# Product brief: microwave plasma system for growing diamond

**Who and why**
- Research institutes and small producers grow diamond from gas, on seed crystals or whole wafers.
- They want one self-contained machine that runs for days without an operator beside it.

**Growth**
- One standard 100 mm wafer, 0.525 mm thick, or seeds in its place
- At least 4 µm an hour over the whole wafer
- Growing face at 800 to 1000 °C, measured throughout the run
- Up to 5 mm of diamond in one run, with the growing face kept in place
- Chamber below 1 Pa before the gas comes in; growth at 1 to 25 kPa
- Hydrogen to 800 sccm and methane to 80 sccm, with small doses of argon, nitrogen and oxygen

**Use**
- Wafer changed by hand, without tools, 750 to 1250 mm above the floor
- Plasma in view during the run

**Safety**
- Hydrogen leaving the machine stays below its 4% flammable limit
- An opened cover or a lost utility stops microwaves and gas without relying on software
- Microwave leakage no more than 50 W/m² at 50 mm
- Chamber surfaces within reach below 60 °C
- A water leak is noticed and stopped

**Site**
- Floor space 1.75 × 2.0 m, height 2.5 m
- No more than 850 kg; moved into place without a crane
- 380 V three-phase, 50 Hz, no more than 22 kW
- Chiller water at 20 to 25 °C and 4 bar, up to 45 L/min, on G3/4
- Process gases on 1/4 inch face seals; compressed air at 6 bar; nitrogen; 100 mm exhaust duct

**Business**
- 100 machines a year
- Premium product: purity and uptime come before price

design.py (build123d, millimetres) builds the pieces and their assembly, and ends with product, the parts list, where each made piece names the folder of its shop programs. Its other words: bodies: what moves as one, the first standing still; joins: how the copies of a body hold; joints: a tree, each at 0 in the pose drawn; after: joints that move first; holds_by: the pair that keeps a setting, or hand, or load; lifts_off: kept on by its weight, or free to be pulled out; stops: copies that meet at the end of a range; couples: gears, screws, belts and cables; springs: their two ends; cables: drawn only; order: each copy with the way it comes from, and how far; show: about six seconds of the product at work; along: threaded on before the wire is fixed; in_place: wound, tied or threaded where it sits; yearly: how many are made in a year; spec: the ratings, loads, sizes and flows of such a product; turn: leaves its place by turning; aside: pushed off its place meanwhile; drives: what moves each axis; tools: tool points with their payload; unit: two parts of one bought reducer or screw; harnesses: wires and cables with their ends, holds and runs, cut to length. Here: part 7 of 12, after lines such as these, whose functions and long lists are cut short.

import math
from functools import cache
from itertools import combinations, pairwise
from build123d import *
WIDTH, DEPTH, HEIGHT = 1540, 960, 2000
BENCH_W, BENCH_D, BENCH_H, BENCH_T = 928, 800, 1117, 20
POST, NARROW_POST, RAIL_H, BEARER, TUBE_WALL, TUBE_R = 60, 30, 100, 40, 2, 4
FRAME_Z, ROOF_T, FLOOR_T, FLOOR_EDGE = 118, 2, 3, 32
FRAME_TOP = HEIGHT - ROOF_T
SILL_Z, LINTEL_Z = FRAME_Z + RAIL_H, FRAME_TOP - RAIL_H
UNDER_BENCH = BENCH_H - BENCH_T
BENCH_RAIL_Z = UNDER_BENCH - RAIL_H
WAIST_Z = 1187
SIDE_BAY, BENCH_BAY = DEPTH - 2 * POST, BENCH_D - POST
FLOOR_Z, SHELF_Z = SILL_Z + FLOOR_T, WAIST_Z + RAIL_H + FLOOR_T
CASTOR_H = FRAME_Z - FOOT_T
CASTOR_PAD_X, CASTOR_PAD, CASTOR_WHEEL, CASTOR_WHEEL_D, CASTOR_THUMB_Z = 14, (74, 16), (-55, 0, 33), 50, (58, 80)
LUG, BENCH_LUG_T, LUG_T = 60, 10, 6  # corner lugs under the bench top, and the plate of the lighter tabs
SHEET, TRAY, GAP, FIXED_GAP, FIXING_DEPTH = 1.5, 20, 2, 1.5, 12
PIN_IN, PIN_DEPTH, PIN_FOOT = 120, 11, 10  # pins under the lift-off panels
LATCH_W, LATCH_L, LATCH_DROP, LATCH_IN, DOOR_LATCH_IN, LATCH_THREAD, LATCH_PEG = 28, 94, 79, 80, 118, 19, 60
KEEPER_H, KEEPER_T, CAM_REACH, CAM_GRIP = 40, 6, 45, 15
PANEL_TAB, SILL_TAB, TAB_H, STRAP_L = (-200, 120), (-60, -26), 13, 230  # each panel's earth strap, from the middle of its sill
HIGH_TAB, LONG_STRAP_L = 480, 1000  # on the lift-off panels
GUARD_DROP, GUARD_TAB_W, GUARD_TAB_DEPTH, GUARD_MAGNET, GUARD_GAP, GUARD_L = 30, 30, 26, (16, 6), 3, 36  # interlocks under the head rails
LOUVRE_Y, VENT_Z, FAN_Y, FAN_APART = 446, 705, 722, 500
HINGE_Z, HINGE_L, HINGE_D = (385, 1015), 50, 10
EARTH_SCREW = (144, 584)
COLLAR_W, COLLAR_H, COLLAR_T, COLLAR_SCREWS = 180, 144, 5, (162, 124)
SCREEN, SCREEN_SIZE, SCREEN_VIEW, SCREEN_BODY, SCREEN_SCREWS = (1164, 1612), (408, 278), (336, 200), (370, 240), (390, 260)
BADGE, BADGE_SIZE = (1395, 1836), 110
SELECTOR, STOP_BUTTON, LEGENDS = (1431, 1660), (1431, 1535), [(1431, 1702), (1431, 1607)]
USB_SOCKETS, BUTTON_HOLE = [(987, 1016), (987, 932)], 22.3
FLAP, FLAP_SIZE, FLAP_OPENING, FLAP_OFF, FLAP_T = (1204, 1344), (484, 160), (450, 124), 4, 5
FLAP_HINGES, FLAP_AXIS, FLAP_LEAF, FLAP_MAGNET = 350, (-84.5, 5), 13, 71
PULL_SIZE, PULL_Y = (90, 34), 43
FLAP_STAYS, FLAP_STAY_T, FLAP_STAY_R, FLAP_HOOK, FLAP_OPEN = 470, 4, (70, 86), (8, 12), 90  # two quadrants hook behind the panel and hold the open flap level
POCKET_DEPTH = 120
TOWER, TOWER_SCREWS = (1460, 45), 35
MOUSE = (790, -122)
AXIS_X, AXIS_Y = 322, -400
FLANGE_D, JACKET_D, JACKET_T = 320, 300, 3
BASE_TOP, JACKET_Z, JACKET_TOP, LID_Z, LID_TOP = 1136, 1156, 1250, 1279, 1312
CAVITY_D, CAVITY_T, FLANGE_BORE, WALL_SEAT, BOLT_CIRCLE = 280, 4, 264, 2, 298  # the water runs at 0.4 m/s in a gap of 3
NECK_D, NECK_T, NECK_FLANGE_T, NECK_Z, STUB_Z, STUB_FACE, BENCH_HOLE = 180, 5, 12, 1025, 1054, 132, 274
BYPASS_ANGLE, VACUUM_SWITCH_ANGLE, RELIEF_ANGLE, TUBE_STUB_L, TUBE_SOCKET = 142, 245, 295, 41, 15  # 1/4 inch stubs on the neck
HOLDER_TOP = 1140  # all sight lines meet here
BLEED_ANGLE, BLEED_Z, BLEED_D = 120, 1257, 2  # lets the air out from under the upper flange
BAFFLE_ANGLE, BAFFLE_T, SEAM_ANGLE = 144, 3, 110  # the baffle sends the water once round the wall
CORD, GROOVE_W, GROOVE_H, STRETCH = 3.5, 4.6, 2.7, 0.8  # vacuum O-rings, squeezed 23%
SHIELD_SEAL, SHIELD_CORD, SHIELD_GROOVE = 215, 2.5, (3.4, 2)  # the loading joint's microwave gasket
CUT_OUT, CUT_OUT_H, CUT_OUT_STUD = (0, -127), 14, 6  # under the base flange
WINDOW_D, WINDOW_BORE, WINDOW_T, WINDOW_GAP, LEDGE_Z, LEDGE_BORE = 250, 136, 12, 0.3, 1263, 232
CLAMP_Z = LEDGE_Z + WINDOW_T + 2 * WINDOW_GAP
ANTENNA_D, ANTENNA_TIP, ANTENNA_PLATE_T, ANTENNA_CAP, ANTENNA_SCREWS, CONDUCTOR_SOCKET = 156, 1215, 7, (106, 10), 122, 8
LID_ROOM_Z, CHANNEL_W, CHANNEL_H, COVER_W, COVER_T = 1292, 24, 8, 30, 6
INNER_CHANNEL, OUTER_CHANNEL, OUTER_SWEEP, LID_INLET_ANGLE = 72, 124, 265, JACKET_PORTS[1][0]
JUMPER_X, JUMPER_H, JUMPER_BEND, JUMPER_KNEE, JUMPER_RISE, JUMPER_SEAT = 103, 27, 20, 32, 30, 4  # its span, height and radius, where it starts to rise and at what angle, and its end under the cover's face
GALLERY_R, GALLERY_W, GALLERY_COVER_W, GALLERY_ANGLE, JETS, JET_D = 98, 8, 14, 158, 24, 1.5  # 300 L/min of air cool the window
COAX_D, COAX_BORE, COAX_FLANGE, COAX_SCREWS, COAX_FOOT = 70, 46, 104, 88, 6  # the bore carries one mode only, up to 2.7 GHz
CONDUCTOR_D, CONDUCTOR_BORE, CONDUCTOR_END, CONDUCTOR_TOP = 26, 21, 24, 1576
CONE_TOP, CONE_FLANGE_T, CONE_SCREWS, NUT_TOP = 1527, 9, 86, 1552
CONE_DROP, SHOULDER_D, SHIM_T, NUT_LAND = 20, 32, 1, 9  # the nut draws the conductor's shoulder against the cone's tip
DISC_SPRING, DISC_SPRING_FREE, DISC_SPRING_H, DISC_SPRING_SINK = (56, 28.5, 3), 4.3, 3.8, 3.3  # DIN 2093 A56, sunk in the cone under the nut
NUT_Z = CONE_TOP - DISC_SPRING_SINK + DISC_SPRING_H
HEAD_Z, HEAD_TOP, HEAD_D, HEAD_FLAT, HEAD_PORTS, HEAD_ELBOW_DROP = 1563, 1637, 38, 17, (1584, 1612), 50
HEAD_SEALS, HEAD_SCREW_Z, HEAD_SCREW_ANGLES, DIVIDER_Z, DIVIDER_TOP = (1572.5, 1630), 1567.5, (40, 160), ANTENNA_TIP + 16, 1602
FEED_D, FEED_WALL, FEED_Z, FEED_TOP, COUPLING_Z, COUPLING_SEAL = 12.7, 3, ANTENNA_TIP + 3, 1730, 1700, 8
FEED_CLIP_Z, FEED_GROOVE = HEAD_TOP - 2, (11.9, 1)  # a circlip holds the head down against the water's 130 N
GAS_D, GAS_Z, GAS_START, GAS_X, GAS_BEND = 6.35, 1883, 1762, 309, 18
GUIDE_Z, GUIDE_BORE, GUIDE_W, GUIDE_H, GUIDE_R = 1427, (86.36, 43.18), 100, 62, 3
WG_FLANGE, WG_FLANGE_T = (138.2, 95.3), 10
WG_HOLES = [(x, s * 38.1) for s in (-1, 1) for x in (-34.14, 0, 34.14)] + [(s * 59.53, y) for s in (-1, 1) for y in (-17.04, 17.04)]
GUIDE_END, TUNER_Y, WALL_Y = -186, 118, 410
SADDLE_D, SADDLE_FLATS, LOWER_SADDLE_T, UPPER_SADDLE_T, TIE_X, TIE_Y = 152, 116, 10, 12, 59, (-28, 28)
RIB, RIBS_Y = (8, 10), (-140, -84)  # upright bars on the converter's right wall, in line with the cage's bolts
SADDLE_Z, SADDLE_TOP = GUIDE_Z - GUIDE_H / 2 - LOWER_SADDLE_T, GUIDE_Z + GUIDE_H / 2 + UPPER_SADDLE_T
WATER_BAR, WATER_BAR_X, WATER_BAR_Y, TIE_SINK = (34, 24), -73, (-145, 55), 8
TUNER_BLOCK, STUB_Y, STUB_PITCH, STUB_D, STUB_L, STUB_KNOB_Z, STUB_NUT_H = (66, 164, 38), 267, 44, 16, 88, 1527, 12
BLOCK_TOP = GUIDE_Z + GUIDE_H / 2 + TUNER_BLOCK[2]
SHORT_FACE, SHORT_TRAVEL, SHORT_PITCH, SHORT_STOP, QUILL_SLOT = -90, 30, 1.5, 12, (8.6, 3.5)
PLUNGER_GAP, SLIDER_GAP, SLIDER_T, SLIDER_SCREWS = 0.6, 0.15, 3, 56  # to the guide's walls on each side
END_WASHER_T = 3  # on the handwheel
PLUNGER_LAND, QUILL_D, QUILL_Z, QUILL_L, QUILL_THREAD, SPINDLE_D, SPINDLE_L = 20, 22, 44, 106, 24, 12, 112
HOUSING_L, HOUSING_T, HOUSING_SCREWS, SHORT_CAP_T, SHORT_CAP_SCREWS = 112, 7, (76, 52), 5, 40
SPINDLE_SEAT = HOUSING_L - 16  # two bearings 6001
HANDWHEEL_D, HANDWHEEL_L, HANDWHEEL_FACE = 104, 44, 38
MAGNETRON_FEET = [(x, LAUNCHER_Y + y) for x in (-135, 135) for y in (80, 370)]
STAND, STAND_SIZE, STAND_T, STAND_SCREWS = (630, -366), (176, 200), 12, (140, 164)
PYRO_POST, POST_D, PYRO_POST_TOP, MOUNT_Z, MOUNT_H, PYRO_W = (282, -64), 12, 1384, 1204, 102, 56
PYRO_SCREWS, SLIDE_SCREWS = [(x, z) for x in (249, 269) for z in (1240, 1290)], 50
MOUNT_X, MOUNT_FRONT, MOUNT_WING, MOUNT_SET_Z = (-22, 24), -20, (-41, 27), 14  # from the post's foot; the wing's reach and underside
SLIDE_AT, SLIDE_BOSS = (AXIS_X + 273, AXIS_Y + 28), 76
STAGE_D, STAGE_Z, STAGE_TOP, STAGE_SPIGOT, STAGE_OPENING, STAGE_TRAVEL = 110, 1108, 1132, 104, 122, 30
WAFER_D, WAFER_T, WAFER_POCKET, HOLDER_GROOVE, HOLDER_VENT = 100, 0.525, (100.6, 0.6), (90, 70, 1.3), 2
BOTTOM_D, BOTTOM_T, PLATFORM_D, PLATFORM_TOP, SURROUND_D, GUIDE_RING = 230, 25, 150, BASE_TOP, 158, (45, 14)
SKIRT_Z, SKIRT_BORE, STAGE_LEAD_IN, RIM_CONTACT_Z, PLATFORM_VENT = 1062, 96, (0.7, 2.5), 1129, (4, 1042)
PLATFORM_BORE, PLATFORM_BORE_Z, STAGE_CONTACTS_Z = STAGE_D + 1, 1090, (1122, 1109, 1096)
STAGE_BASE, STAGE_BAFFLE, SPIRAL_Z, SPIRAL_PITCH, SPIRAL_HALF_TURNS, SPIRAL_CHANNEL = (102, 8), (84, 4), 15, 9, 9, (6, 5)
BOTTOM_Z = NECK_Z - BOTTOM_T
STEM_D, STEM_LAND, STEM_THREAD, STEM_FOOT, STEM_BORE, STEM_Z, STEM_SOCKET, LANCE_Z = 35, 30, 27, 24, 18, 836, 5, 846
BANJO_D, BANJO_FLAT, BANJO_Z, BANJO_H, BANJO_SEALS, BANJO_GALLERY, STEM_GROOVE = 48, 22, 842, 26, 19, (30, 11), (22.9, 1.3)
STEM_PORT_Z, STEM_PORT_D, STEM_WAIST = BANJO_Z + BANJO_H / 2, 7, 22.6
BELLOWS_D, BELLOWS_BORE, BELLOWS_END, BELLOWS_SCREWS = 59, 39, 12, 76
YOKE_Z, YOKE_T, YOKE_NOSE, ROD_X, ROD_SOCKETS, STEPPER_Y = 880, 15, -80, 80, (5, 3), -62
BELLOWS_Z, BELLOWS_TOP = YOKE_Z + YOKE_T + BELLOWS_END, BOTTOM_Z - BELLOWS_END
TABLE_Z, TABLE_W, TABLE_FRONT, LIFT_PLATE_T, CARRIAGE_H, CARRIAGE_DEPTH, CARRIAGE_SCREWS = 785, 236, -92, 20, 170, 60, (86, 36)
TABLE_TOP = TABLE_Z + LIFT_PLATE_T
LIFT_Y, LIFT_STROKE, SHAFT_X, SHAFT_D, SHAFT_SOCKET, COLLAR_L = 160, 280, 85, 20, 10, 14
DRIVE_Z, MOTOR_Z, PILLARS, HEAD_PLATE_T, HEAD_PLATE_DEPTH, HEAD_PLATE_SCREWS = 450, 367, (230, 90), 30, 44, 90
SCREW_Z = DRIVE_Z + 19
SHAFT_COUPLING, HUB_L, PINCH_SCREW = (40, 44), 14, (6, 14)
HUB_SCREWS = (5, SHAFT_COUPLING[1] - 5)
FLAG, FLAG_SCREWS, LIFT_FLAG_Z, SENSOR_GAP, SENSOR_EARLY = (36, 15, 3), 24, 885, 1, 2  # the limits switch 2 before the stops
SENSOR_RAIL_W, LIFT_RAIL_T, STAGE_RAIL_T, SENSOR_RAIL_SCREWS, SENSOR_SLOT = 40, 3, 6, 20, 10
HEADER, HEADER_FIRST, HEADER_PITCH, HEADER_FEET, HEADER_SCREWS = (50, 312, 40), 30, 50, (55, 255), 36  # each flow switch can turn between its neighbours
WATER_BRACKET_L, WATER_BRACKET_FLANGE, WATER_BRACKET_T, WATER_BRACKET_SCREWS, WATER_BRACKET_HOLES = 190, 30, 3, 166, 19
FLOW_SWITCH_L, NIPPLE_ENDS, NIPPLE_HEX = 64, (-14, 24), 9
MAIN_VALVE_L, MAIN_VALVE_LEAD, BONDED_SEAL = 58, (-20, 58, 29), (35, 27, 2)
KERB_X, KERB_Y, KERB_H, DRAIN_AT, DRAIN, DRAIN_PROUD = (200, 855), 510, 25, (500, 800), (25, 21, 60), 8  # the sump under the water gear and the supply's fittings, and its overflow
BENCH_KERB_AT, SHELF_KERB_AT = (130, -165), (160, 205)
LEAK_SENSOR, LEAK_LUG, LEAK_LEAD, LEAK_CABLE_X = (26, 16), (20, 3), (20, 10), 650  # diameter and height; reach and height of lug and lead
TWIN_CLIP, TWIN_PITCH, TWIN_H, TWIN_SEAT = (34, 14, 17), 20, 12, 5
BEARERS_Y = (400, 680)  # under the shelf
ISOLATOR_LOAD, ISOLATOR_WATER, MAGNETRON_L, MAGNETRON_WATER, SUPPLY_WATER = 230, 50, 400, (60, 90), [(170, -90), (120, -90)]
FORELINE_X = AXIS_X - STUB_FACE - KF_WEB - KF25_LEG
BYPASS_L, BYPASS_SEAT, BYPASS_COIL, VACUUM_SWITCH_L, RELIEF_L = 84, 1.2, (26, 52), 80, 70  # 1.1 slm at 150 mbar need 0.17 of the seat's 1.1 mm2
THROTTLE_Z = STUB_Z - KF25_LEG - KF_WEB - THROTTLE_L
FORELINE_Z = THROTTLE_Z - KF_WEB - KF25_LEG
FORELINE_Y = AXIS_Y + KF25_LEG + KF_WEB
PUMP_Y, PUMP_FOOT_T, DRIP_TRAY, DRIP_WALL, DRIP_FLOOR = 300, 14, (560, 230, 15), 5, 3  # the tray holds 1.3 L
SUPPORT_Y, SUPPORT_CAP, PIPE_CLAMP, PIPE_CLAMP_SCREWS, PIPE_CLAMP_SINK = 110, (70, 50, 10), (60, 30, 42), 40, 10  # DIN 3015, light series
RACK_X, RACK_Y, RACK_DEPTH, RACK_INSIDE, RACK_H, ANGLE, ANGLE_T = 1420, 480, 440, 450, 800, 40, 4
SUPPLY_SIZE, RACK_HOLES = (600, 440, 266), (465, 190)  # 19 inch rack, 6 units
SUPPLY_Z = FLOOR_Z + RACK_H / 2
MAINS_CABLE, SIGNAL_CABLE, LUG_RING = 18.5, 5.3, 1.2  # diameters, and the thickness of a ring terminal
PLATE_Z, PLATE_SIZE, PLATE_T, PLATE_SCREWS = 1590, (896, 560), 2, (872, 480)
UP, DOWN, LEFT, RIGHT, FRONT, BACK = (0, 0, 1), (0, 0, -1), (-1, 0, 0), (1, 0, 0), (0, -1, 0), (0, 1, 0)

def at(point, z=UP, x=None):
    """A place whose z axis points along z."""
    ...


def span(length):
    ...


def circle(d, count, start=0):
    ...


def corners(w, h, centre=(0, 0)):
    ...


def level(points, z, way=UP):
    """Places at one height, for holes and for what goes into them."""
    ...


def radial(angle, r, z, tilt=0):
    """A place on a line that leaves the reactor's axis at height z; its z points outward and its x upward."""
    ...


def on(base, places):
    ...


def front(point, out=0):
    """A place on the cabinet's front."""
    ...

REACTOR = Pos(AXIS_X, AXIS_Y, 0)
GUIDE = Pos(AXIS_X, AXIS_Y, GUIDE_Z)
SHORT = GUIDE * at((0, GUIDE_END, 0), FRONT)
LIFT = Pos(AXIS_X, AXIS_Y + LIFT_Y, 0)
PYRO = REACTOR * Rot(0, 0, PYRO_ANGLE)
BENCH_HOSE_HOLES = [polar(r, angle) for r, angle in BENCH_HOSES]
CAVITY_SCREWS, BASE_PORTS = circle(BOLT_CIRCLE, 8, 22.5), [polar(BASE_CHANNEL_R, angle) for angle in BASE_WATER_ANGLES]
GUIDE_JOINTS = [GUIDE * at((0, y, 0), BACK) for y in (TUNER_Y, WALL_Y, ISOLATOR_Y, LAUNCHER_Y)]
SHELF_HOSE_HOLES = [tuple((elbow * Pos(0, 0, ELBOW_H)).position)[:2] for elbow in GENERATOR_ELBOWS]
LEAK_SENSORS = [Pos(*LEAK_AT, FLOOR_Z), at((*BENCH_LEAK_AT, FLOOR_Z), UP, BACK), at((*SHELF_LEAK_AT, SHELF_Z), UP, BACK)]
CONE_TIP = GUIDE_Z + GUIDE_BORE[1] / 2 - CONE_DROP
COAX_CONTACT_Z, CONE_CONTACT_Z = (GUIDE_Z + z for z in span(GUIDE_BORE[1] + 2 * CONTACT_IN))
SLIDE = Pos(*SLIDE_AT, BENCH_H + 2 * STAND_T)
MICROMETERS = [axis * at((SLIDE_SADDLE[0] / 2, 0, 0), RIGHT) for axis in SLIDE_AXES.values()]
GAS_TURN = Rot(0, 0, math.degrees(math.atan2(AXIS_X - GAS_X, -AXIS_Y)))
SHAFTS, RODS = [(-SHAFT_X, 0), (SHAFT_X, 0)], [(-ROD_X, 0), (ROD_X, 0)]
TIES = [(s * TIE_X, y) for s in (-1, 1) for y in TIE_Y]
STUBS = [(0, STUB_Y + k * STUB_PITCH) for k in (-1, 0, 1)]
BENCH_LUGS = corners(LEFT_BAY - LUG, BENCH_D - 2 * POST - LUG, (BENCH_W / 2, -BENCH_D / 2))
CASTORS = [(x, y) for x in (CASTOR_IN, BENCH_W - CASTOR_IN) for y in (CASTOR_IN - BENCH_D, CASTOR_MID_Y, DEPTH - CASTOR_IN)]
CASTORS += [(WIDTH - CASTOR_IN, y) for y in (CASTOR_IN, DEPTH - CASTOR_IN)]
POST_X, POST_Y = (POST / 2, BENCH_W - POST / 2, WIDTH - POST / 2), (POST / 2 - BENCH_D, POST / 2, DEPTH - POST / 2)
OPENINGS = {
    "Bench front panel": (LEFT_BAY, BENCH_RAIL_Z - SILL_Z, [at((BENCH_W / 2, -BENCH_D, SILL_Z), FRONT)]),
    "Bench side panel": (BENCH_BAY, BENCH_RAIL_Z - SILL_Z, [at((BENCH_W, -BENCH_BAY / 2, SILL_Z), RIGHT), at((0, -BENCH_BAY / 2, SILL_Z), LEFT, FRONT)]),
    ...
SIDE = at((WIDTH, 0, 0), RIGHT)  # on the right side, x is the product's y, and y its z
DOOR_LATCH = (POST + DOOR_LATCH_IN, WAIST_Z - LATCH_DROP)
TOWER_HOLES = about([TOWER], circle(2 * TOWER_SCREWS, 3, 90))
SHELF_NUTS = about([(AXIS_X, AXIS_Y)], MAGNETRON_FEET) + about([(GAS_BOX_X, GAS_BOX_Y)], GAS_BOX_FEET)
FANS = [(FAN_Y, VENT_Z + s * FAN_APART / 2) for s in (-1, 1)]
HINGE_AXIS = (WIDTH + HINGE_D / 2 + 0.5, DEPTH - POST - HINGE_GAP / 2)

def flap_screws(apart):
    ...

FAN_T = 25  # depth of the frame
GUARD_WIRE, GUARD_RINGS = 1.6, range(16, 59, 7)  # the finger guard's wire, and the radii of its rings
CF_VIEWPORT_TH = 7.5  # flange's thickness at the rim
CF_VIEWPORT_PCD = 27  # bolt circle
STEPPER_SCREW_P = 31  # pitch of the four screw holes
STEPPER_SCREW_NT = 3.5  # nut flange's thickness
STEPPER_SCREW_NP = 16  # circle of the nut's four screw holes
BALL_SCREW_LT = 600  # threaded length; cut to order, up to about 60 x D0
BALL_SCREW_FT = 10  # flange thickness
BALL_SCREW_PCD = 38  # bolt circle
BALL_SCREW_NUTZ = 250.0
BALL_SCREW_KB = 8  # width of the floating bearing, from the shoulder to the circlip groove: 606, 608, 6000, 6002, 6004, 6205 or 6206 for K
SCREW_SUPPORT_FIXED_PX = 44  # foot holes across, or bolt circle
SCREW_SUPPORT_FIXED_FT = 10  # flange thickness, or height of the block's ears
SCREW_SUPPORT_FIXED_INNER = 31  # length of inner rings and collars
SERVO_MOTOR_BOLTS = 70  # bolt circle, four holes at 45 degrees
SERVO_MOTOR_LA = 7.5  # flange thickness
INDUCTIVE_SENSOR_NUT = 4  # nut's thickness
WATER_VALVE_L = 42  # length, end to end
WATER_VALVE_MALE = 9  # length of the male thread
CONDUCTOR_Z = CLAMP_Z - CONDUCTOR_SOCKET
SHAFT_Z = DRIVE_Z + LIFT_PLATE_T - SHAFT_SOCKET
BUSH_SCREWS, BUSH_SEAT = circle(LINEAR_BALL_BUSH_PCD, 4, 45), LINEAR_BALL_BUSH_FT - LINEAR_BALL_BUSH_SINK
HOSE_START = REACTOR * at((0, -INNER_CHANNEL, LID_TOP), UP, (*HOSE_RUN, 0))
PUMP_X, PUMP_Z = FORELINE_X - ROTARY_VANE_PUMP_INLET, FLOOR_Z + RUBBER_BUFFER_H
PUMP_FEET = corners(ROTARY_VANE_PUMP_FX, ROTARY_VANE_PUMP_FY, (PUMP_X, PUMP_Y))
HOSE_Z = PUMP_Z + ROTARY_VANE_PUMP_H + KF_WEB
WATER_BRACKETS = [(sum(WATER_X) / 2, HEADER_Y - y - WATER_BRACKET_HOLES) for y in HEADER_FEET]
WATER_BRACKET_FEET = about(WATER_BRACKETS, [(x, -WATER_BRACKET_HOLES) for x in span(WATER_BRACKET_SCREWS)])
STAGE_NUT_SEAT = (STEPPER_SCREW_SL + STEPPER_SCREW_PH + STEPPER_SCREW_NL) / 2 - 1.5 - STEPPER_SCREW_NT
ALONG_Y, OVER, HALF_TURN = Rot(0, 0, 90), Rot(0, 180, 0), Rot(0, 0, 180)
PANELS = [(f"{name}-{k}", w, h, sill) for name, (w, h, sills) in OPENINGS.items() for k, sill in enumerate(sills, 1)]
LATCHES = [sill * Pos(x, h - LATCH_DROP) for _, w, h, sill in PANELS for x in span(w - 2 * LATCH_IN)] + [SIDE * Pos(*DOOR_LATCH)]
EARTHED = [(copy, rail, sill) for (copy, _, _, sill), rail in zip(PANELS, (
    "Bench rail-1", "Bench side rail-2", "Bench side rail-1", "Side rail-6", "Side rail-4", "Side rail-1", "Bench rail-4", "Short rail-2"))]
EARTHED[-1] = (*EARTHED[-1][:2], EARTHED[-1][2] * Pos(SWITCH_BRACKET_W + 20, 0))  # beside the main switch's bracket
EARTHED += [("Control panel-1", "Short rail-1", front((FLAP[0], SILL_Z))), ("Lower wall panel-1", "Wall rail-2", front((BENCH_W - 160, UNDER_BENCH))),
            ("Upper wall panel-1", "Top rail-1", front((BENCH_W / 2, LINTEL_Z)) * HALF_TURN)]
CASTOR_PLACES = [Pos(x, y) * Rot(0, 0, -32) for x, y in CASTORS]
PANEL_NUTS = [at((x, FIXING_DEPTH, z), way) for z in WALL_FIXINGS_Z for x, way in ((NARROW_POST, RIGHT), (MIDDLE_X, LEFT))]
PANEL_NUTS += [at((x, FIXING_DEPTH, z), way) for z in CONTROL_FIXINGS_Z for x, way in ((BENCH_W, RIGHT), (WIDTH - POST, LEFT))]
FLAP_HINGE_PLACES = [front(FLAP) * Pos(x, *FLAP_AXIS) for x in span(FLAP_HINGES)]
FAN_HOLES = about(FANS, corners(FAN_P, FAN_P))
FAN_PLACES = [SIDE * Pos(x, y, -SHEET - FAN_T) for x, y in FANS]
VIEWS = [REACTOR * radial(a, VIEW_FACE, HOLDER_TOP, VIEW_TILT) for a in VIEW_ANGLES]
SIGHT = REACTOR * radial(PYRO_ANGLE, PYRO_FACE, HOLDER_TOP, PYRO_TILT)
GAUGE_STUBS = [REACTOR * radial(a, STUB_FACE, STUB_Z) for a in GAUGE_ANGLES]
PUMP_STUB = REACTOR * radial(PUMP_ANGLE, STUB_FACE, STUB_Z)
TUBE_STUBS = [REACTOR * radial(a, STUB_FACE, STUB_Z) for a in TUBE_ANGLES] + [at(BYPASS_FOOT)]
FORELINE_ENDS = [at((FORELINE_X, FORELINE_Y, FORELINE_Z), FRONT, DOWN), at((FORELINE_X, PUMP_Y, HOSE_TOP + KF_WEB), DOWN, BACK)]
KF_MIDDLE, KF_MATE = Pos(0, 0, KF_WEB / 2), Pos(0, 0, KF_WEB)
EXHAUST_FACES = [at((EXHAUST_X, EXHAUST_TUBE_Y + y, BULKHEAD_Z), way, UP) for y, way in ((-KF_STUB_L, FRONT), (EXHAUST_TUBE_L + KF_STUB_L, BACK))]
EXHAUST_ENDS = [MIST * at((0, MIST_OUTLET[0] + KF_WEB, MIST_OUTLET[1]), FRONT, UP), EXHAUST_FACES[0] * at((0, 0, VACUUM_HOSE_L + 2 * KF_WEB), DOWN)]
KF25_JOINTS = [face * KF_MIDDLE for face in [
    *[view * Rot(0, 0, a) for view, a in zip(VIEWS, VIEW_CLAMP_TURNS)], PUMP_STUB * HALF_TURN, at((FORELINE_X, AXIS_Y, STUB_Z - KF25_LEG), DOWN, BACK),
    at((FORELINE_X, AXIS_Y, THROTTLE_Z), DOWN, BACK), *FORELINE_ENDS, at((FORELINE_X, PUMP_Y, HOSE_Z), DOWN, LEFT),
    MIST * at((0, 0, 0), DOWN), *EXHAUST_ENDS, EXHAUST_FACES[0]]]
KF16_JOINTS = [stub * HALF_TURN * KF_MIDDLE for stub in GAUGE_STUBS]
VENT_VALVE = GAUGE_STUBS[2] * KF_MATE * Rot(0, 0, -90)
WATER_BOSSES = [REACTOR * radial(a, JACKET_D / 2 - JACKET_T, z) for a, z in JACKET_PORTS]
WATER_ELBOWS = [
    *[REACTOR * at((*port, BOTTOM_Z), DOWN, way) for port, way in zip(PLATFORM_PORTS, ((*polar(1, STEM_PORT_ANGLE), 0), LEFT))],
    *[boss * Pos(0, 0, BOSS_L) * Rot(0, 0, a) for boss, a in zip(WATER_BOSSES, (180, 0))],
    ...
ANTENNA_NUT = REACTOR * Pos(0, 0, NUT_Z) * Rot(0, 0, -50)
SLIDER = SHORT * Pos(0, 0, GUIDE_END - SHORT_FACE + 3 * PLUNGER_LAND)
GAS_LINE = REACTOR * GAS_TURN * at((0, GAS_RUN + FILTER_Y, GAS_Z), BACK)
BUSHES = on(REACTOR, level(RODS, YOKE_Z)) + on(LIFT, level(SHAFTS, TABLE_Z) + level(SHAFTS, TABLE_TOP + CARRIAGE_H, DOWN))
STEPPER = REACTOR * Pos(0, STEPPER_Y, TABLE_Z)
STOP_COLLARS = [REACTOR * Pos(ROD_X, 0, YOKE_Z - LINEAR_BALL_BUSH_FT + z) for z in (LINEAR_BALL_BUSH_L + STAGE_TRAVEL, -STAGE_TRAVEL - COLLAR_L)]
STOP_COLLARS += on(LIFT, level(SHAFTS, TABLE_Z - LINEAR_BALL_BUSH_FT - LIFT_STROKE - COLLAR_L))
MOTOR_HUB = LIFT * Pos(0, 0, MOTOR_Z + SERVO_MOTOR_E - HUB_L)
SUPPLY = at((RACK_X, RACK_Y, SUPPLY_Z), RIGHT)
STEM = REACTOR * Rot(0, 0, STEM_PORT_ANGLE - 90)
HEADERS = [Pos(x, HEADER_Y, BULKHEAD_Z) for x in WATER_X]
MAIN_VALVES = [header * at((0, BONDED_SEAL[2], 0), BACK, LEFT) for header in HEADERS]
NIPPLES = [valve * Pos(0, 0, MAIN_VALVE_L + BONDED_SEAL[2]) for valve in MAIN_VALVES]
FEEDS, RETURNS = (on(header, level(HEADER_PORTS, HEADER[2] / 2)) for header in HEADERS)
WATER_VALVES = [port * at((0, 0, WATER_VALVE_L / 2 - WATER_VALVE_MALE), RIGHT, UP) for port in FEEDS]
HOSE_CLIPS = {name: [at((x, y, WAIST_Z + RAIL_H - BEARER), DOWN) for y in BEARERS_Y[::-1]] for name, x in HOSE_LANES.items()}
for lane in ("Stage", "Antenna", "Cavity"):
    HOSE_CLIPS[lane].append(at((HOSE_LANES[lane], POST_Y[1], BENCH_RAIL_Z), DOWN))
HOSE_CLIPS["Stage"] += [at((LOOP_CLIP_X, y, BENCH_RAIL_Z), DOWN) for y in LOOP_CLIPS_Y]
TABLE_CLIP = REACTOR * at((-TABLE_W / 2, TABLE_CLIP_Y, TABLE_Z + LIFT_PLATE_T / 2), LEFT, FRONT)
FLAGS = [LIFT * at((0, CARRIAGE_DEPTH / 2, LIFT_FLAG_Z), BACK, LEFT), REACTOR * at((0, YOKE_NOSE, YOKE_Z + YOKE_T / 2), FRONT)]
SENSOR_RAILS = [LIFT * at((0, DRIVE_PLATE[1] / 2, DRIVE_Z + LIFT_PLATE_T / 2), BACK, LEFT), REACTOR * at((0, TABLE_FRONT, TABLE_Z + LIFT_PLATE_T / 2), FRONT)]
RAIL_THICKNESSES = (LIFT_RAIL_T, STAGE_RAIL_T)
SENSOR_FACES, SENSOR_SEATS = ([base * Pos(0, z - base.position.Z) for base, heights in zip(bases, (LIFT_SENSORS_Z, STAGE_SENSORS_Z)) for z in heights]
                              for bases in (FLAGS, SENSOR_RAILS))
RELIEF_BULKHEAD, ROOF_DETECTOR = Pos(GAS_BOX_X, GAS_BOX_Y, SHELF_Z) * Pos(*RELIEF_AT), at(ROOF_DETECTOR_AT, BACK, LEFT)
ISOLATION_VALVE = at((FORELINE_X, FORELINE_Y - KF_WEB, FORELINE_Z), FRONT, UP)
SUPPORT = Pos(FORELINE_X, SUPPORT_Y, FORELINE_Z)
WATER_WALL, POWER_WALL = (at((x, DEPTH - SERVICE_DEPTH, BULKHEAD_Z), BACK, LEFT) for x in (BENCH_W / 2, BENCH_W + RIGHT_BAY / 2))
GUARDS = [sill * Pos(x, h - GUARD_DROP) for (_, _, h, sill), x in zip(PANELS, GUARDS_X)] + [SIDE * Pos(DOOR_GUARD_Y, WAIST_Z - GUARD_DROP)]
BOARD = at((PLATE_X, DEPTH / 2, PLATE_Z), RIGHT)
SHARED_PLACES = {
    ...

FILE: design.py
    "Bench side rail": [Pos(x, -BENCH_BAY, z) * ALONG_Y for z in (FRAME_Z, BENCH_RAIL_Z) for x in POST_X[:2]],
    "Bearer": [Pos(POST, y, SILL_Z - BEARER) for y in (AXIS_Y + LIFT_Y, PUMP_Y, 620)] + [Pos(POST, y, WAIST_Z + RAIL_H - BEARER) for y in BEARERS_Y],
    "Foot plate": level(CASTORS, CASTOR_H),
    "Bench lug": level(BENCH_LUGS, UNDER_BENCH - BENCH_LUG_T),
    "Bench floor": [Pos(0, 0, SILL_Z)],
    "Cabinet floor": [Pos(0, 0, SILL_Z)],
    "Shelf": [Pos(0, 0, SHELF_Z - FLOOR_T)],
    "Roof": [Pos(0, 0, FRAME_TOP)],
    "Water service plate": [WATER_WALL],
    "Power service plate": [POWER_WALL],
    "Panel pin": [sill * at((x, 0, -PIN_DEPTH), BACK) for _, w, _, sill in PANELS for x in span(w - 2 * PIN_IN)],
    "Keeper": [sill * Pos(x, h - LATCH_DROP, -TRAY) * Rot(0, 0, a) for _, w, h, sill in PANELS for x, a in zip(span(w), (0, 180))],
    "Door keeper": [SIDE * Pos(POST, DOOR_LATCH[1], -TRAY)],
    "Sill tab": [sill * at((SILL_TAB[0], 0, SILL_TAB[1]), BACK) for _, _, sill in EARTHED],
    "Panel tab": [sill * at((PANEL_TAB[0], HIGH_TAB if k < len(PANELS) else PANEL_TAB[1], -SHEET), DOWN) for k, (_, _, sill) in enumerate(EARTHED)],
    "Shelf nut": level(SHELF_NUTS, SHELF_Z - FLOOR_T, DOWN),
    "Floor nut": level(WATER_BRACKET_FEET, SILL_Z, DOWN),
    "Guard tab": [guard * Pos(0, 0, -GUARD_TAB_DEPTH - KEEPER_T) for guard in GUARDS],
    "Guard nut": [guard * at((0, 0, -GUARD_TAB_DEPTH - KEEPER_T), DOWN) for guard in GUARDS],
    "Guard switch": [guard * Pos(0, 0, -SHEET - GUARD_MAGNET[1] - GUARD_GAP) for guard in GUARDS],
    "Guard magnet": [guard * Pos(0, 0, -SHEET) for guard in GUARDS],
    "Rack post": [Pos(RACK_X - x, RACK_Y + s * RACK_INSIDE / 2, SUPPLY_Z) * turned for x in (0, RACK_DEPTH - ANGLE) for s, turned in ((-1, HALF_TURN), (1, OVER))],
    "Rack runner": [Pos(RACK_X - RACK_DEPTH / 2, RACK_Y + s * RACK_INSIDE / 2, SUPPLY_Z - SUPPLY_SIZE[2] / 2) * turned for s, turned in ((-1, OVER), (1, OVER * HALF_TURN))],
    "Rivet nut": PANEL_NUTS + on(BOARD, level(corners(*PLATE_SCREWS), -PLATE_T - FIXED_GAP)),
    "Castor stem, Castor body": CASTOR_PLACES,
    "Castor pad, Castor thumb wheel": [castor * Pos(CASTOR_PAD_X, 0) for castor in CASTOR_PLACES],
    "Castor wheel": [castor * at(CASTOR_WHEEL, FRONT) for castor in CASTOR_PLACES],
    "Bench top": [REACTOR * Pos(0, 0, UNDER_BENCH)],
    "Bench screw": level(BENCH_LUGS, UNDER_BENCH - BENCH_LUG_T, DOWN),
    # Panels and door
    **{name: sills for name, (_, _, sills) in OPENINGS.items()},
    "Latch housing, Latch handle": LATCHES,
    "Latch nut": [latch * Pos(0, 0, -SHEET - 5) for latch in LATCHES],
    "Latch cam": [latch * Rot(0, 0, 180 * (k % 2)) for k, latch in enumerate(LATCHES)],
    "Side door": [SIDE * Pos(LOUVRE_Y, VENT_Z)],
    "Post hinge, Door hinge": [Pos(*HINGE_AXIS, z) for z in HINGE_Z],
    "Fan frame, Fan rotor": FAN_PLACES,
    "Fan guard": on(SIDE, level(FANS, -SHEET - FAN_T, DOWN)),
    "Fan screw": on(SIDE, level(FAN_HOLES, 0)),
    "Fan nut": on(SIDE, level(FAN_HOLES, -SHEET - FAN_T - GUARD_WIRE, DOWN)),
    "Earth screw": [SIDE * Pos(*EARTH_SCREW)],
    "Earth nut": [SIDE * at((*EARTH_SCREW, -SHEET - z), DOWN) for z in (0, 3.2 + LUG_RING)],  # the ring terminal lies between them
    "Lower wall panel, Upper wall panel, Guide collar": [front((AXIS_X, GUIDE_Z))],
    "Collar screw": on(front((AXIS_X, GUIDE_Z)), level(corners(*COLLAR_SCREWS), -SHEET, DOWN)),
    "Control panel": [front(FLAP)],
    "Panel screw": [nut * Pos(0, 0, FIXED_GAP + SHEET) for nut in PANEL_NUTS],
    # Controls
    "Keyboard pocket": [front(FLAP, -SHEET - POCKET_DEPTH) * OVER],
    "Keyboard": [Pos(FLAP[0], POCKET_DEPTH / 2 + 3, FLAP[1] - FLAP_OPENING[1] / 2)],
    "Flap frame, Flap pane": [front(FLAP, FLAP_OFF)],
    "Flap pull": [front(FLAP, FLAP_OFF + 3) * Pos(0, PULL_Y)],
    "Flap magnet": [front(FLAP) * Pos(0, FLAP_MAGNET + 1)],
    "Flap hinge, Flap leaf": FLAP_HINGE_PLACES,
    "Flap stay": [front(FLAP) * at((x, *FLAP_AXIS), RIGHT) for x in span(FLAP_STAYS)],
    "Flap leaf screw": on(front(FLAP), level(flap_screws(12), FLAP_OFF - 3, DOWN)),
    "Flap hinge screw": on(front(FLAP), level(flap_screws(38), -SHEET, DOWN)),
    "Screen housing": [front(SCREEN)],
    "Screen glass": [front(SCREEN, 6)],
    "Screen screw": on(front(SCREEN), level(corners(*SCREEN_SCREWS), -SHEET, DOWN)),
    "Badge": [front(BADGE)],
    "Legend plate": [front(point) for point in LEGENDS],
    "Stop guard": [front(STOP_BUTTON)],
    "Stop button body, Stop button head, Stop button contacts": [front(STOP_BUTTON, 2)],
    "Stop button nut": [front(STOP_BUTTON, -SHEET)],
    "Selector head, Selector handle, Selector contacts": [front(SELECTOR)],
    "Selector nut": [front(SELECTOR, -SHEET)],
    "USB socket": [front(point) for point in USB_SOCKETS],
    "USB nut": [front(point, -SHEET) for point in USB_SOCKETS],
    "Mouse plug": [front(USB_SOCKETS[0], 5)],
    "USB cap": [front(USB_SOCKETS[1], 5)],
    "Mouse": [Pos(*MOUSE, BENCH_H - 0.5)],
    "Tower body": [Pos(*TOWER, HEIGHT)],
    "Tower green lens": [Pos(*TOWER, HEIGHT + 105)],
    "Tower frosted lens": [Pos(*TOWER, HEIGHT + 145)],
    "Tower screw": level(TOWER_HOLES, HEIGHT + 4),
    "Tower nut": level(TOWER_HOLES, FRAME_TOP, DOWN),
    # Cavity
    "Base flange, Base cover": [REACTOR * Pos(0, 0, BENCH_H)],
    "Neck, Neck flange": [REACTOR * Pos(0, 0, NECK_Z)],
    "Pump stub": [PUMP_STUB],
    "Gauge stub": GAUGE_STUBS,
    "Tube stub": [stub * Pos(0, 0, -TUBE_STUB_L) for stub in TUBE_STUBS],
    "Base seal": [REACTOR * Pos(0, 0, BASE_TOP - GROOVE_H / 2)],
    "Lower flange": [REACTOR * Pos(0, 0, BASE_TOP)],
    "Cavity wall": [REACTOR * Pos(0, 0, JACKET_Z - WALL_SEAT)],
    "Water jacket": [REACTOR * Pos(0, 0, JACKET_Z)],
    "Water boss": WATER_BOSSES,
    "Jacket baffle": [REACTOR * Rot(0, 0, BAFFLE_ANGLE) * at((CAVITY_D / 2 + CAVITY_T, 0, JACKET_Z), FRONT)],
    "Upper flange": [REACTOR * Pos(0, 0, JACKET_TOP)],
    "Bleed screw": [REACTOR * radial(BLEED_ANGLE, FLANGE_D / 2 - 1, BLEED_Z)],
    "View port": VIEWS,
    "Viewport flange, Viewport glass": [view * KF_MATE for view in VIEWS],
    "Pyrometer port, Copper gasket, Sight flange, Sight glass": [SIGHT],
    "Sight screw": on(SIGHT, level(circle(CF_VIEWPORT_PCD, 6, 30), CF_VIEWPORT_TH)),
    "Cavity screw": on(REACTOR, level(CAVITY_SCREWS, BENCH_H + 9, DOWN)),
    "Base screw": on(REACTOR, level(circle(BOLT_CIRCLE, 4, 45), UNDER_BENCH, DOWN)),
    "Lid": [REACTOR * Pos(0, 0, LID_Z)],
    "Inner cover, Outer cover, Air cover": [REACTOR * Pos(0, 0, LID_TOP - COVER_T)],
    "Lid screw": on(REACTOR, level(circle(BOLT_CIRCLE, 12, 15), LID_TOP - 9)),
    "Water elbow": WATER_ELBOWS,
    "Jumper fitting": [REACTOR * Pos(JUMPER_X, INNER_CHANNEL, LID_TOP)],
    "Window elbow": [REACTOR * Rot(0, 0, GALLERY_ANGLE) * Pos(GALLERY_R, 0, LID_TOP)],
    "Lid jumper": [REACTOR * Pos(0, INNER_CHANNEL, LID_TOP)],
    "Converter hose": [HOSE_START],
    "Jacket hose": [REACTOR * Rot(0, 0, LID_INLET_ANGLE) * Pos(0, 0, LID_TOP)],
    # Window and antenna
    "Window ring": [REACTOR * Pos(0, 0, LEDGE_Z + WINDOW_GAP)],
    "Outer window seal, Inner window seal": [REACTOR * Pos(0, 0, (LEDGE_Z + CLAMP_Z) / 2 + z) for z in span(WINDOW_T + GROOVE_H)],
    "Antenna cone": [REACTOR * Pos(0, 0, ANTENNA_TIP)],
    "Antenna cap": [REACTOR * Pos(0, 0, CLAMP_Z - ANTENNA_CAP[1])],
    "Inner conductor": [REACTOR * Pos(0, 0, CONDUCTOR_Z)],
    "Antenna plate": [REACTOR * Pos(0, 0, CLAMP_Z)],
    "Antenna screw": on(REACTOR, level(circle(ANTENNA_SCREWS, 6), CLAMP_Z + ANTENNA_PLATE_T)),
    "Feed tube": [REACTOR * Pos(0, 0, FEED_Z)],
    "Divider tube": [REACTOR * Pos(0, 0, DIVIDER_Z)],
    "Antenna shim": [REACTOR * Pos(0, 0, CONE_TIP - SHIM_T)],
    "Antenna nut": [ANTENNA_NUT],
    "Disc spring": [REACTOR * Pos(0, 0, CONE_TOP - DISC_SPRING_SINK)],
    "Water head": [REACTOR * Pos(0, 0, HEAD_Z)],
    "Conductor seal": [REACTOR * Pos(0, 0, HEAD_SEALS[0])],
    "Feed seal": [REACTOR * Pos(0, 0, z) for z in (HEAD_SEALS[1], COUPLING_Z + COUPLING_SEAL)],
    "Head set screw": [REACTOR * radial(a, CONDUCTOR_END / 2 + 6, HEAD_SCREW_Z) for a in HEAD_SCREW_ANGLES]
    + [ANTENNA_NUT * radial(180, CONDUCTOR_END / 2 + 6, NUT_TOP - NUT_LAND / 2 - NUT_Z)],
    "Feed circlip": [REACTOR * Pos(0, 0, FEED_CLIP_Z)],
    "Gas coupling": [REACTOR * Pos(0, 0, COUPLING_Z)],
    "Gas tube": [REACTOR * GAS_TURN * Pos(0, 0, GAS_START)],
    "Gas filter, Gas filter shell": [GAS_LINE],
    "Gas grommet": [front((GAS_X, GAS_Z))],
    # Microwave line
    "Outer conductor": [REACTOR * Pos(0, 0, LID_TOP - COAX_FOOT)],
    "Coax contact ring": [REACTOR * Pos(0, 0, COAX_CONTACT_Z)],
    "Cone contact ring": [REACTOR * Pos(0, 0, CONE_CONTACT_Z)],
    "Conductor screw": on(REACTOR, level(circle(COAX_SCREWS, 6, 40), LID_TOP)),
    "Lower saddle": [REACTOR * Pos(0, 0, SADDLE_Z)],
    "Saddle screw": on(REACTOR, level(circle(COAX_SCREWS, 4, 55), SADDLE_Z + LOWER_SADDLE_T)),
    "Converter guide": [GUIDE],
    "Water bar": [GUIDE * Pos(WATER_BAR_X, 0)],
    "Converter rib": [GUIDE * Pos(GUIDE_W / 2, y) for y in RIBS_Y],
    "Upper saddle": [REACTOR * Pos(0, 0, SADDLE_TOP - UPPER_SADDLE_T)],
    "Tie bolt": on(REACTOR, level(TIES, SADDLE_TOP - TIE_SINK)),
    "Converter cone": [REACTOR * Pos(0, 0, SADDLE_TOP)],
    "Cone screw": on(REACTOR, level(circle(CONE_SCREWS, 6, 30), SADDLE_TOP + CONE_FLANGE_T)),
    "Tuner guide": [GUIDE * Pos(0, STUB_Y)],
    "Tuner block": [GUIDE * Pos(0, STUB_Y, GUIDE_H / 2)],
    "Tuning stub": on(REACTOR, level(STUBS, STUB_KNOB_Z)),
    "Stub nut": on(REACTOR, level(STUBS, BLOCK_TOP)),
    "Stub contact ring": on(REACTOR, level(STUBS, CONE_CONTACT_Z)),
    "Flexible guide": [GUIDE_JOINTS[1]],
    "Guide flange": [joint * side for joint in GUIDE_JOINTS for side in (Pos(), OVER)][:3],
    "Flange screw": on(GUIDE_JOINTS[0], level(WG_HOLES, -WG_FLANGE_T, DOWN)),
    "Generator screw": [place for joint in GUIDE_JOINTS[1:] for place in on(joint, level(WG_HOLES, -WG_FLANGE_T, DOWN))],
    "Flange nut": [place * Rot(0, 0, 30 * (k > 5)) for k, place in enumerate(on(GUIDE_JOINTS[0], level(WG_HOLES, WG_FLANGE_T)))],
    "Isolator": [GUIDE_JOINTS[2]],
    "Magnetron head": [GUIDE_JOINTS[3]],
    "Magnetron screw": on(REACTOR, level(MAGNETRON_FEET, SHELF_Z + 4)),
    "Short housing": [SHORT],
    "Short screw": on(SHORT, level(corners(*HOUSING_SCREWS), HOUSING_T)),
    "Short plunger": [SHORT * Pos(0, 0, GUIDE_END - SHORT_FACE)],
    "Short quill": [SHORT * Pos(0, 0, GUIDE_END - SHORT_FACE + QUILL_Z)],
    "Short slider": [SLIDER],
    "Slider screw": on(SLIDER, level([(x, 0) for x in span(SLIDER_SCREWS)], SLIDER_T)),
    "Short stop screw": [SHORT * at((0, QUILL_SLOT[1] - QUILL_D / 2 - 0.6, SHORT_STOP), FRONT)],
    "Short spindle": [SHORT * Pos(0, 0, SPINDLE_SEAT)],
    "Spindle inner ring, Spindle outer ring": [SHORT * Pos(0, 0, SPINDLE_SEAT + z) for z in (0, 8)],
    "Short cap, Handwheel": [SHORT * Pos(0, 0, HOUSING_L)],
    "Short cap screw": on(SHORT, level(circle(SHORT_CAP_SCREWS, 3, 90), HOUSING_L + SHORT_CAP_T)),
    "Handwheel ring, Handwheel washer": [SHORT * Pos(0, 0, HOUSING_L + HANDWHEEL_FACE)],
    "Handwheel screw": [SHORT * Pos(0, 0, HOUSING_L + HANDWHEEL_FACE + END_WASHER_T)],
    "High voltage supply": [SUPPLY],
    "Rack screw": on(SUPPLY, level(corners(*RACK_HOLES), 3)),
    # Pyrometer
    "Stand base": [Pos(*STAND, BENCH_H)],
    "Stand plate": [Pos(*STAND, BENCH_H + STAND_T)],
    "Stand screw": level(corners(*STAND_SCREWS, STAND), UNDER_BENCH, DOWN),
    "Slide foot, Cross slide, Slide saddle, Slide table": [SLIDE],
    "Micrometer": on(SLIDE, MICROMETERS),
    "Slide screw": level(corners(SLIDE_SCREWS, SLIDE_SCREWS, SLIDE_AT), BENCH_H + STAND_T, DOWN),
    "Pyrometer post, Pyrometer mount": [PYRO * Pos(*PYRO_POST, MOUNT_Z)],
    "Mount set screw": [PYRO * Pos(*PYRO_POST, MOUNT_Z) * at((-POST_D / 2 - 6, 0, MOUNT_SET_Z), LEFT)],
    "Pyrometer": [PYRO * Pos(0, 0, HOLDER_TOP)],
    "Pyrometer screw": [PYRO * at((x, PYRO_POST[1] + MOUNT_FRONT + 4, z), FRONT) for x, z in PYRO_SCREWS],
    # Stage
    "Wafer": [REACTOR * Pos(0, 0, HOLDER_TOP - WAFER_POCKET[1])],
    "Holder": [REACTOR * Pos(0, 0, STAGE_TOP)],
    "Stage, Stage base": [REACTOR * Pos(0, 0, STAGE_Z)],

    "Stage baffle": [REACTOR * Pos(0, 0, STAGE_Z + SPIRAL_Z - STAGE_BAFFLE[1])],
    "Stage stem, Stem plug": [STEM * Pos(0, 0, STEM_Z)],
    "Water lance": [REACTOR * Pos(0, 0, LANCE_Z)],
    "Stem nut": [REACTOR * Pos(0, 0, YOKE_Z - 10)],
    "Stem banjo, Stem circlip": [STEM * Pos(0, 0, BANJO_Z)],
    "Banjo seal": [REACTOR * Pos(0, 0, STEM_PORT_Z + z) for z in span(BANJO_SEALS)],
    "Stage contact ring": [REACTOR * Pos(0, 0, z) for z in STAGE_CONTACTS_Z],
    "Rim contact ring": [REACTOR * Pos(0, 0, RIM_CONTACT_Z)],
    "Stem seal": [REACTOR * Pos(0, 0, BELLOWS_Z - BELLOWS_END / 2)],
    "Bottom plate, Guide ring": [REACTOR * Pos(0, 0, BOTTOM_Z)],
    "Bottom seal": [REACTOR * Pos(0, 0, NECK_Z - GROOVE_H / 2)],
    "Shield gasket": [REACTOR * Pos(0, 0, NECK_Z - SHIELD_GROOVE[1] / 2)],
    "Thermal switch": [REACTOR * at((*CUT_OUT, BENCH_H), DOWN)],
    "Platform": [REACTOR * Pos(0, 0, NECK_Z - WALL_SEAT)],
    "Surround": [REACTOR * Pos(0, 0, PLATFORM_TOP - 2)],
    "Bellows flange": [REACTOR * Pos(0, 0, BELLOWS_TOP)],
    "Bellows seal": [REACTOR * Pos(0, 0, BOTTOM_Z - GROOVE_H / 2)],
    "Bellows screw": on(REACTOR, level(circle(BELLOWS_SCREWS, 6, 30), BELLOWS_TOP, DOWN)),
    "Bellows": [REACTOR * Pos(0, 0, BELLOWS_Z)],
    "Bellows foot": [REACTOR * Pos(0, 0, BELLOWS_Z - BELLOWS_END)],
    # Lifts
    "Stage yoke": [REACTOR * Pos(0, 0, YOKE_Z)],
    "Stage rod": on(REACTOR, level(RODS, TABLE_TOP - ROD_SOCKETS[0])),
    "Stepper motor, Stepper screw": [STEPPER],
    "Stepper nut": [REACTOR * Pos(0, STEPPER_Y, YOKE_Z + YOKE_T - STAGE_NUT_SEAT)],
    "Stepper fixing": on(STEPPER, level(corners(STEPPER_SCREW_P, STEPPER_SCREW_P), LIFT_PLATE_T - 3.5)),
    "Stepper nut screw": on(STEPPER, level(circle(STEPPER_SCREW_NP, 4), YOKE_Z + YOKE_T + STEPPER_SCREW_NT - TABLE_Z)),
    "Lift table": [REACTOR * Pos(0, 0, TABLE_Z)],
    "Lift carriage": [LIFT * Pos(0, 0, TABLE_TOP)],
    "Table screw": on(REACTOR, level(RODS, TABLE_Z, DOWN)) + on(LIFT, level(corners(*CARRIAGE_SCREWS), TABLE_Z, DOWN)),
    "Ball bush": BUSHES,
    "Bush screw": [place for bush in BUSHES for place in on(bush, level(BUSH_SCREWS, -BUSH_SEAT, DOWN))],
    "Stop collar": STOP_COLLARS,
    "Collar pinch screw": [collar * at((*PINCH_SCREW, COLLAR_L / 2), RIGHT) for collar in STOP_COLLARS],
    "Lift shaft": on(LIFT, level(SHAFTS, SHAFT_Z)),
    "Shaft screw": on(LIFT, level(SHAFTS, DRIVE_Z, DOWN)),
    "Drive plate": [LIFT * Pos(0, 0, DRIVE_Z)],
    "Lift pillar": on(LIFT, level(corners(*PILLARS), FLOOR_Z)),
    "Pillar screw": on(LIFT, level(corners(*PILLARS), DRIVE_Z + LIFT_PLATE_T)),
    "Floor screw": on(LIFT, level(corners(*PILLARS), SILL_Z, DOWN)),
    "Ball screw, Screw support, Screw support rings": [LIFT * Pos(0, 0, SCREW_Z)],
    "Support nut": [LIFT * at((0, 0, SCREW_Z - SCREW_SUPPORT_FIXED_INNER), DOWN)],
    "Ball nut": [LIFT * Pos(0, 0, TABLE_Z - BALL_SCREW_NUTZ)],
    "Ball nut screw": on(LIFT, level(circle(BALL_SCREW_PCD, 4, 45), TABLE_Z - BALL_SCREW_FT, DOWN)),
    "Support screw": on(LIFT, level(circle(SCREW_SUPPORT_FIXED_PX, 4, 45), DRIVE_Z - SCREW_SUPPORT_FIXED_FT, DOWN)),
    "Lift coupling": [MOTOR_HUB],
    "Hub pinch screw": [MOTOR_HUB * at((*PINCH_SCREW, z), RIGHT) for z in HUB_SCREWS],
    "Motor seat, Lift motor, Lift motor shaft": [LIFT * Pos(0, 0, MOTOR_Z)],
    "Motor seat screw": on(LIFT, level(circle(SERVO_MOTOR_BOLTS, 4, 45), DRIVE_Z + LIFT_PLATE_T)),
    "Motor screw": on(LIFT, level(circle(SERVO_MOTOR_BOLTS, 4, 45), MOTOR_Z - SERVO_MOTOR_LA, DOWN)),
    "Head plate": [LIFT * Pos(0, 0, UNDER_BENCH - HEAD_PLATE_T)],
    "Head plate screw": on(LIFT, level([(x, 0) for x in span(HEAD_PLATE_SCREWS)], UNDER_BENCH - HEAD_PLATE_T, DOWN)),
    "Top inner ring, Top outer ring": [LIFT * Pos(0, 0, SCREW_Z + BALL_SCREW_LT)],
    "Top circlip": [LIFT * Pos(0, 0, SCREW_Z + BALL_SCREW_LT + BALL_SCREW_KB)],
    "Sensor flag": FLAGS,
    "Flag screw": [flag * Pos(x, 0, FLAG[2]) for flag in FLAGS for x in span(FLAG_SCREWS)],
    "Lift sensor rail": SENSOR_RAILS[:1],
    "Stage sensor rail": SENSOR_RAILS[1:],
    "Sensor rail screw": [foot * Pos(x, 0, t) for foot, t in zip(SENSOR_RAILS, RAIL_THICKNESSES) for x in span(SENSOR_RAIL_SCREWS)],
    "Limit sensor": [face * Pos(0, 0, FLAG[2] + SENSOR_GAP) * OVER for face in SENSOR_FACES],
    "Sensor nut": [place * Pos(0, 0, -INDUCTIVE_SENSOR_NUT) for place in SENSOR_SEATS]
    + [place * Pos(0, 0, RAIL_THICKNESSES[k // 2]) for k, place in enumerate(SENSOR_SEATS)],
    # Water
    "Water manifold": HEADERS,
    "Manifold bracket": level(WATER_BRACKETS, FLOOR_Z),
    "Manifold screw": [header * at((x, -y, -HEADER[2] / 2 - WATER_BRACKET_T), DOWN) for header in HEADERS for x in span(HEADER_SCREWS) for y in HEADER_FEET],
    "Bracket screw": level(WATER_BRACKET_FEET, FLOOR_Z + WATER_BRACKET_T),
    "Leak sensor": LEAK_SENSORS,
    "Leak sensor screw": [sensor * Pos(0, *LEAK_LUG) for sensor in LEAK_SENSORS],
    "Water stop valve": MAIN_VALVES[:1],
    "Water check valve": MAIN_VALVES[1:],
    "Water nipple": NIPPLES,
    "Bonded seal": [shoulder * Pos(0, 0, -BONDED_SEAL[2]) for shoulder in MAIN_VALVES + NIPPLES],
    "Kerb": [at((KERB_X[0], KERB_Y, FLOOR_Z), BACK)],
    "Low kerb": [at((*BENCH_KERB_AT, FLOOR_Z), RIGHT, FRONT), at((*SHELF_KERB_AT, SHELF_Z), BACK)],
    "Drain pipe": [Pos(*DRAIN_AT, FLOOR_Z + DRAIN_PROUD - DRAIN[2])],
    "Water probe": [header * at((0, -HEADER[1], 0), FRONT) for header in HEADERS],
    "Water valve body, Water valve handle": WATER_VALVES,
    "Flow switch": [port * HALF_TURN for port in RETURNS],
    "Manifold fitting": [port * Pos(0, 0, z) for ports, z in ((FEEDS, WATER_VALVE_L - WATER_VALVE_MALE), (RETURNS, FLOW_SWITCH_L)) for port in ports],
    "Water fitting": on(STEM, [at((0, 0, STEM_Z), DOWN), at((0, BANJO_FLAT, STEM_PORT_Z), BACK)]) + on(SUPPLY, level(SUPPLY_WATER, -SUPPLY_SIZE[0], DOWN))
    + on(REACTOR, level(BASE_PORTS, BENCH_H, DOWN)),
    "Hose clip": sum(HOSE_CLIPS.values(), [TABLE_CLIP]),
    "Hose clip screw": [clip * Pos(0, 0, TWIN_SEAT) for clip in sum(HOSE_CLIPS.values(), [TABLE_CLIP])],
    "Hose sleeve": on(REACTOR, level(BENCH_HOSE_HOLES, BENCH_H)) + level(SHELF_HOSE_HOLES, SHELF_Z),
    # Vacuum line
    "KF25 ring, KF25 seal, KF25 clamp bolt": KF25_JOINTS,
    "KF25 clamp": [joint * Rot(a, 0, 0) for a in (0, 180) for joint in KF25_JOINTS],
    "KF16 ring, KF16 seal, KF16 clamp bolt": KF16_JOINTS,
    "KF16 clamp": [joint * Rot(a, 0, 0) for a in (0, 180) for joint in KF16_JOINTS],
    "Process gauge": [GAUGE_STUBS[0] * KF_MATE],
    "Pirani gauge": [GAUGE_STUBS[1] * KF_MATE],
    "Vent valve": [VENT_VALVE],
    **{name: [stub * Pos(0, 0, -TUBE_SOCKET)] for name, stub in zip(("Bypass valve", "Vacuum switch", "Relief valve"), TUBE_STUBS)},
    "Bypass tube": [REACTOR * Rot(0, 0, BYPASS_ANGLE) * Pos(STUB_FACE + BYPASS_L - 2 * TUBE_SOCKET, 0, STUB_Z)],
    "Relief bulkhead": [RELIEF_BULKHEAD],
    "Relief bulkhead nut": [RELIEF_BULKHEAD * Pos(0, 0, SHEET)],
    "Vacuum elbow": [Pos(FORELINE_X, AXIS_Y, STUB_Z)],
    "Throttle valve": [Pos(FORELINE_X, AXIS_Y, THROTTLE_Z)],
    "Isolation valve": [ISOLATION_VALVE],
    "Foreline": [Pos(FORELINE_X, FORELINE_Y, FORELINE_Z)],
    "Foreline flange": FORELINE_ENDS + EXHAUST_ENDS + EXHAUST_FACES,
    "Vacuum hose": [Pos(FORELINE_X, PUMP_Y, HOSE_Z), EXHAUST_FACES[0] * KF_MATE],
    "Pump": [Pos(PUMP_X, PUMP_Y, PUMP_Z)],
    "Drip tray": [Pos(PUMP_X, PUMP_Y, FLOOR_Z)],
    "Pump buffer": level(PUMP_FEET, FLOOR_Z),
    "Buffer nut": level(PUMP_FEET, SILL_Z, DOWN),
    "Pump screw": level(PUMP_FEET, PUMP_Z + PUMP_FOOT_T),
    "Foreline post": [Pos(FORELINE_X, SUPPORT_Y, FLOOR_Z)],
    "Post cap": [SUPPORT * Pos(0, 0, -PIPE_CLAMP[2] / 2 - SUPPORT_CAP[2])],
    "Pipe clamp": [SUPPORT * OVER, SUPPORT],
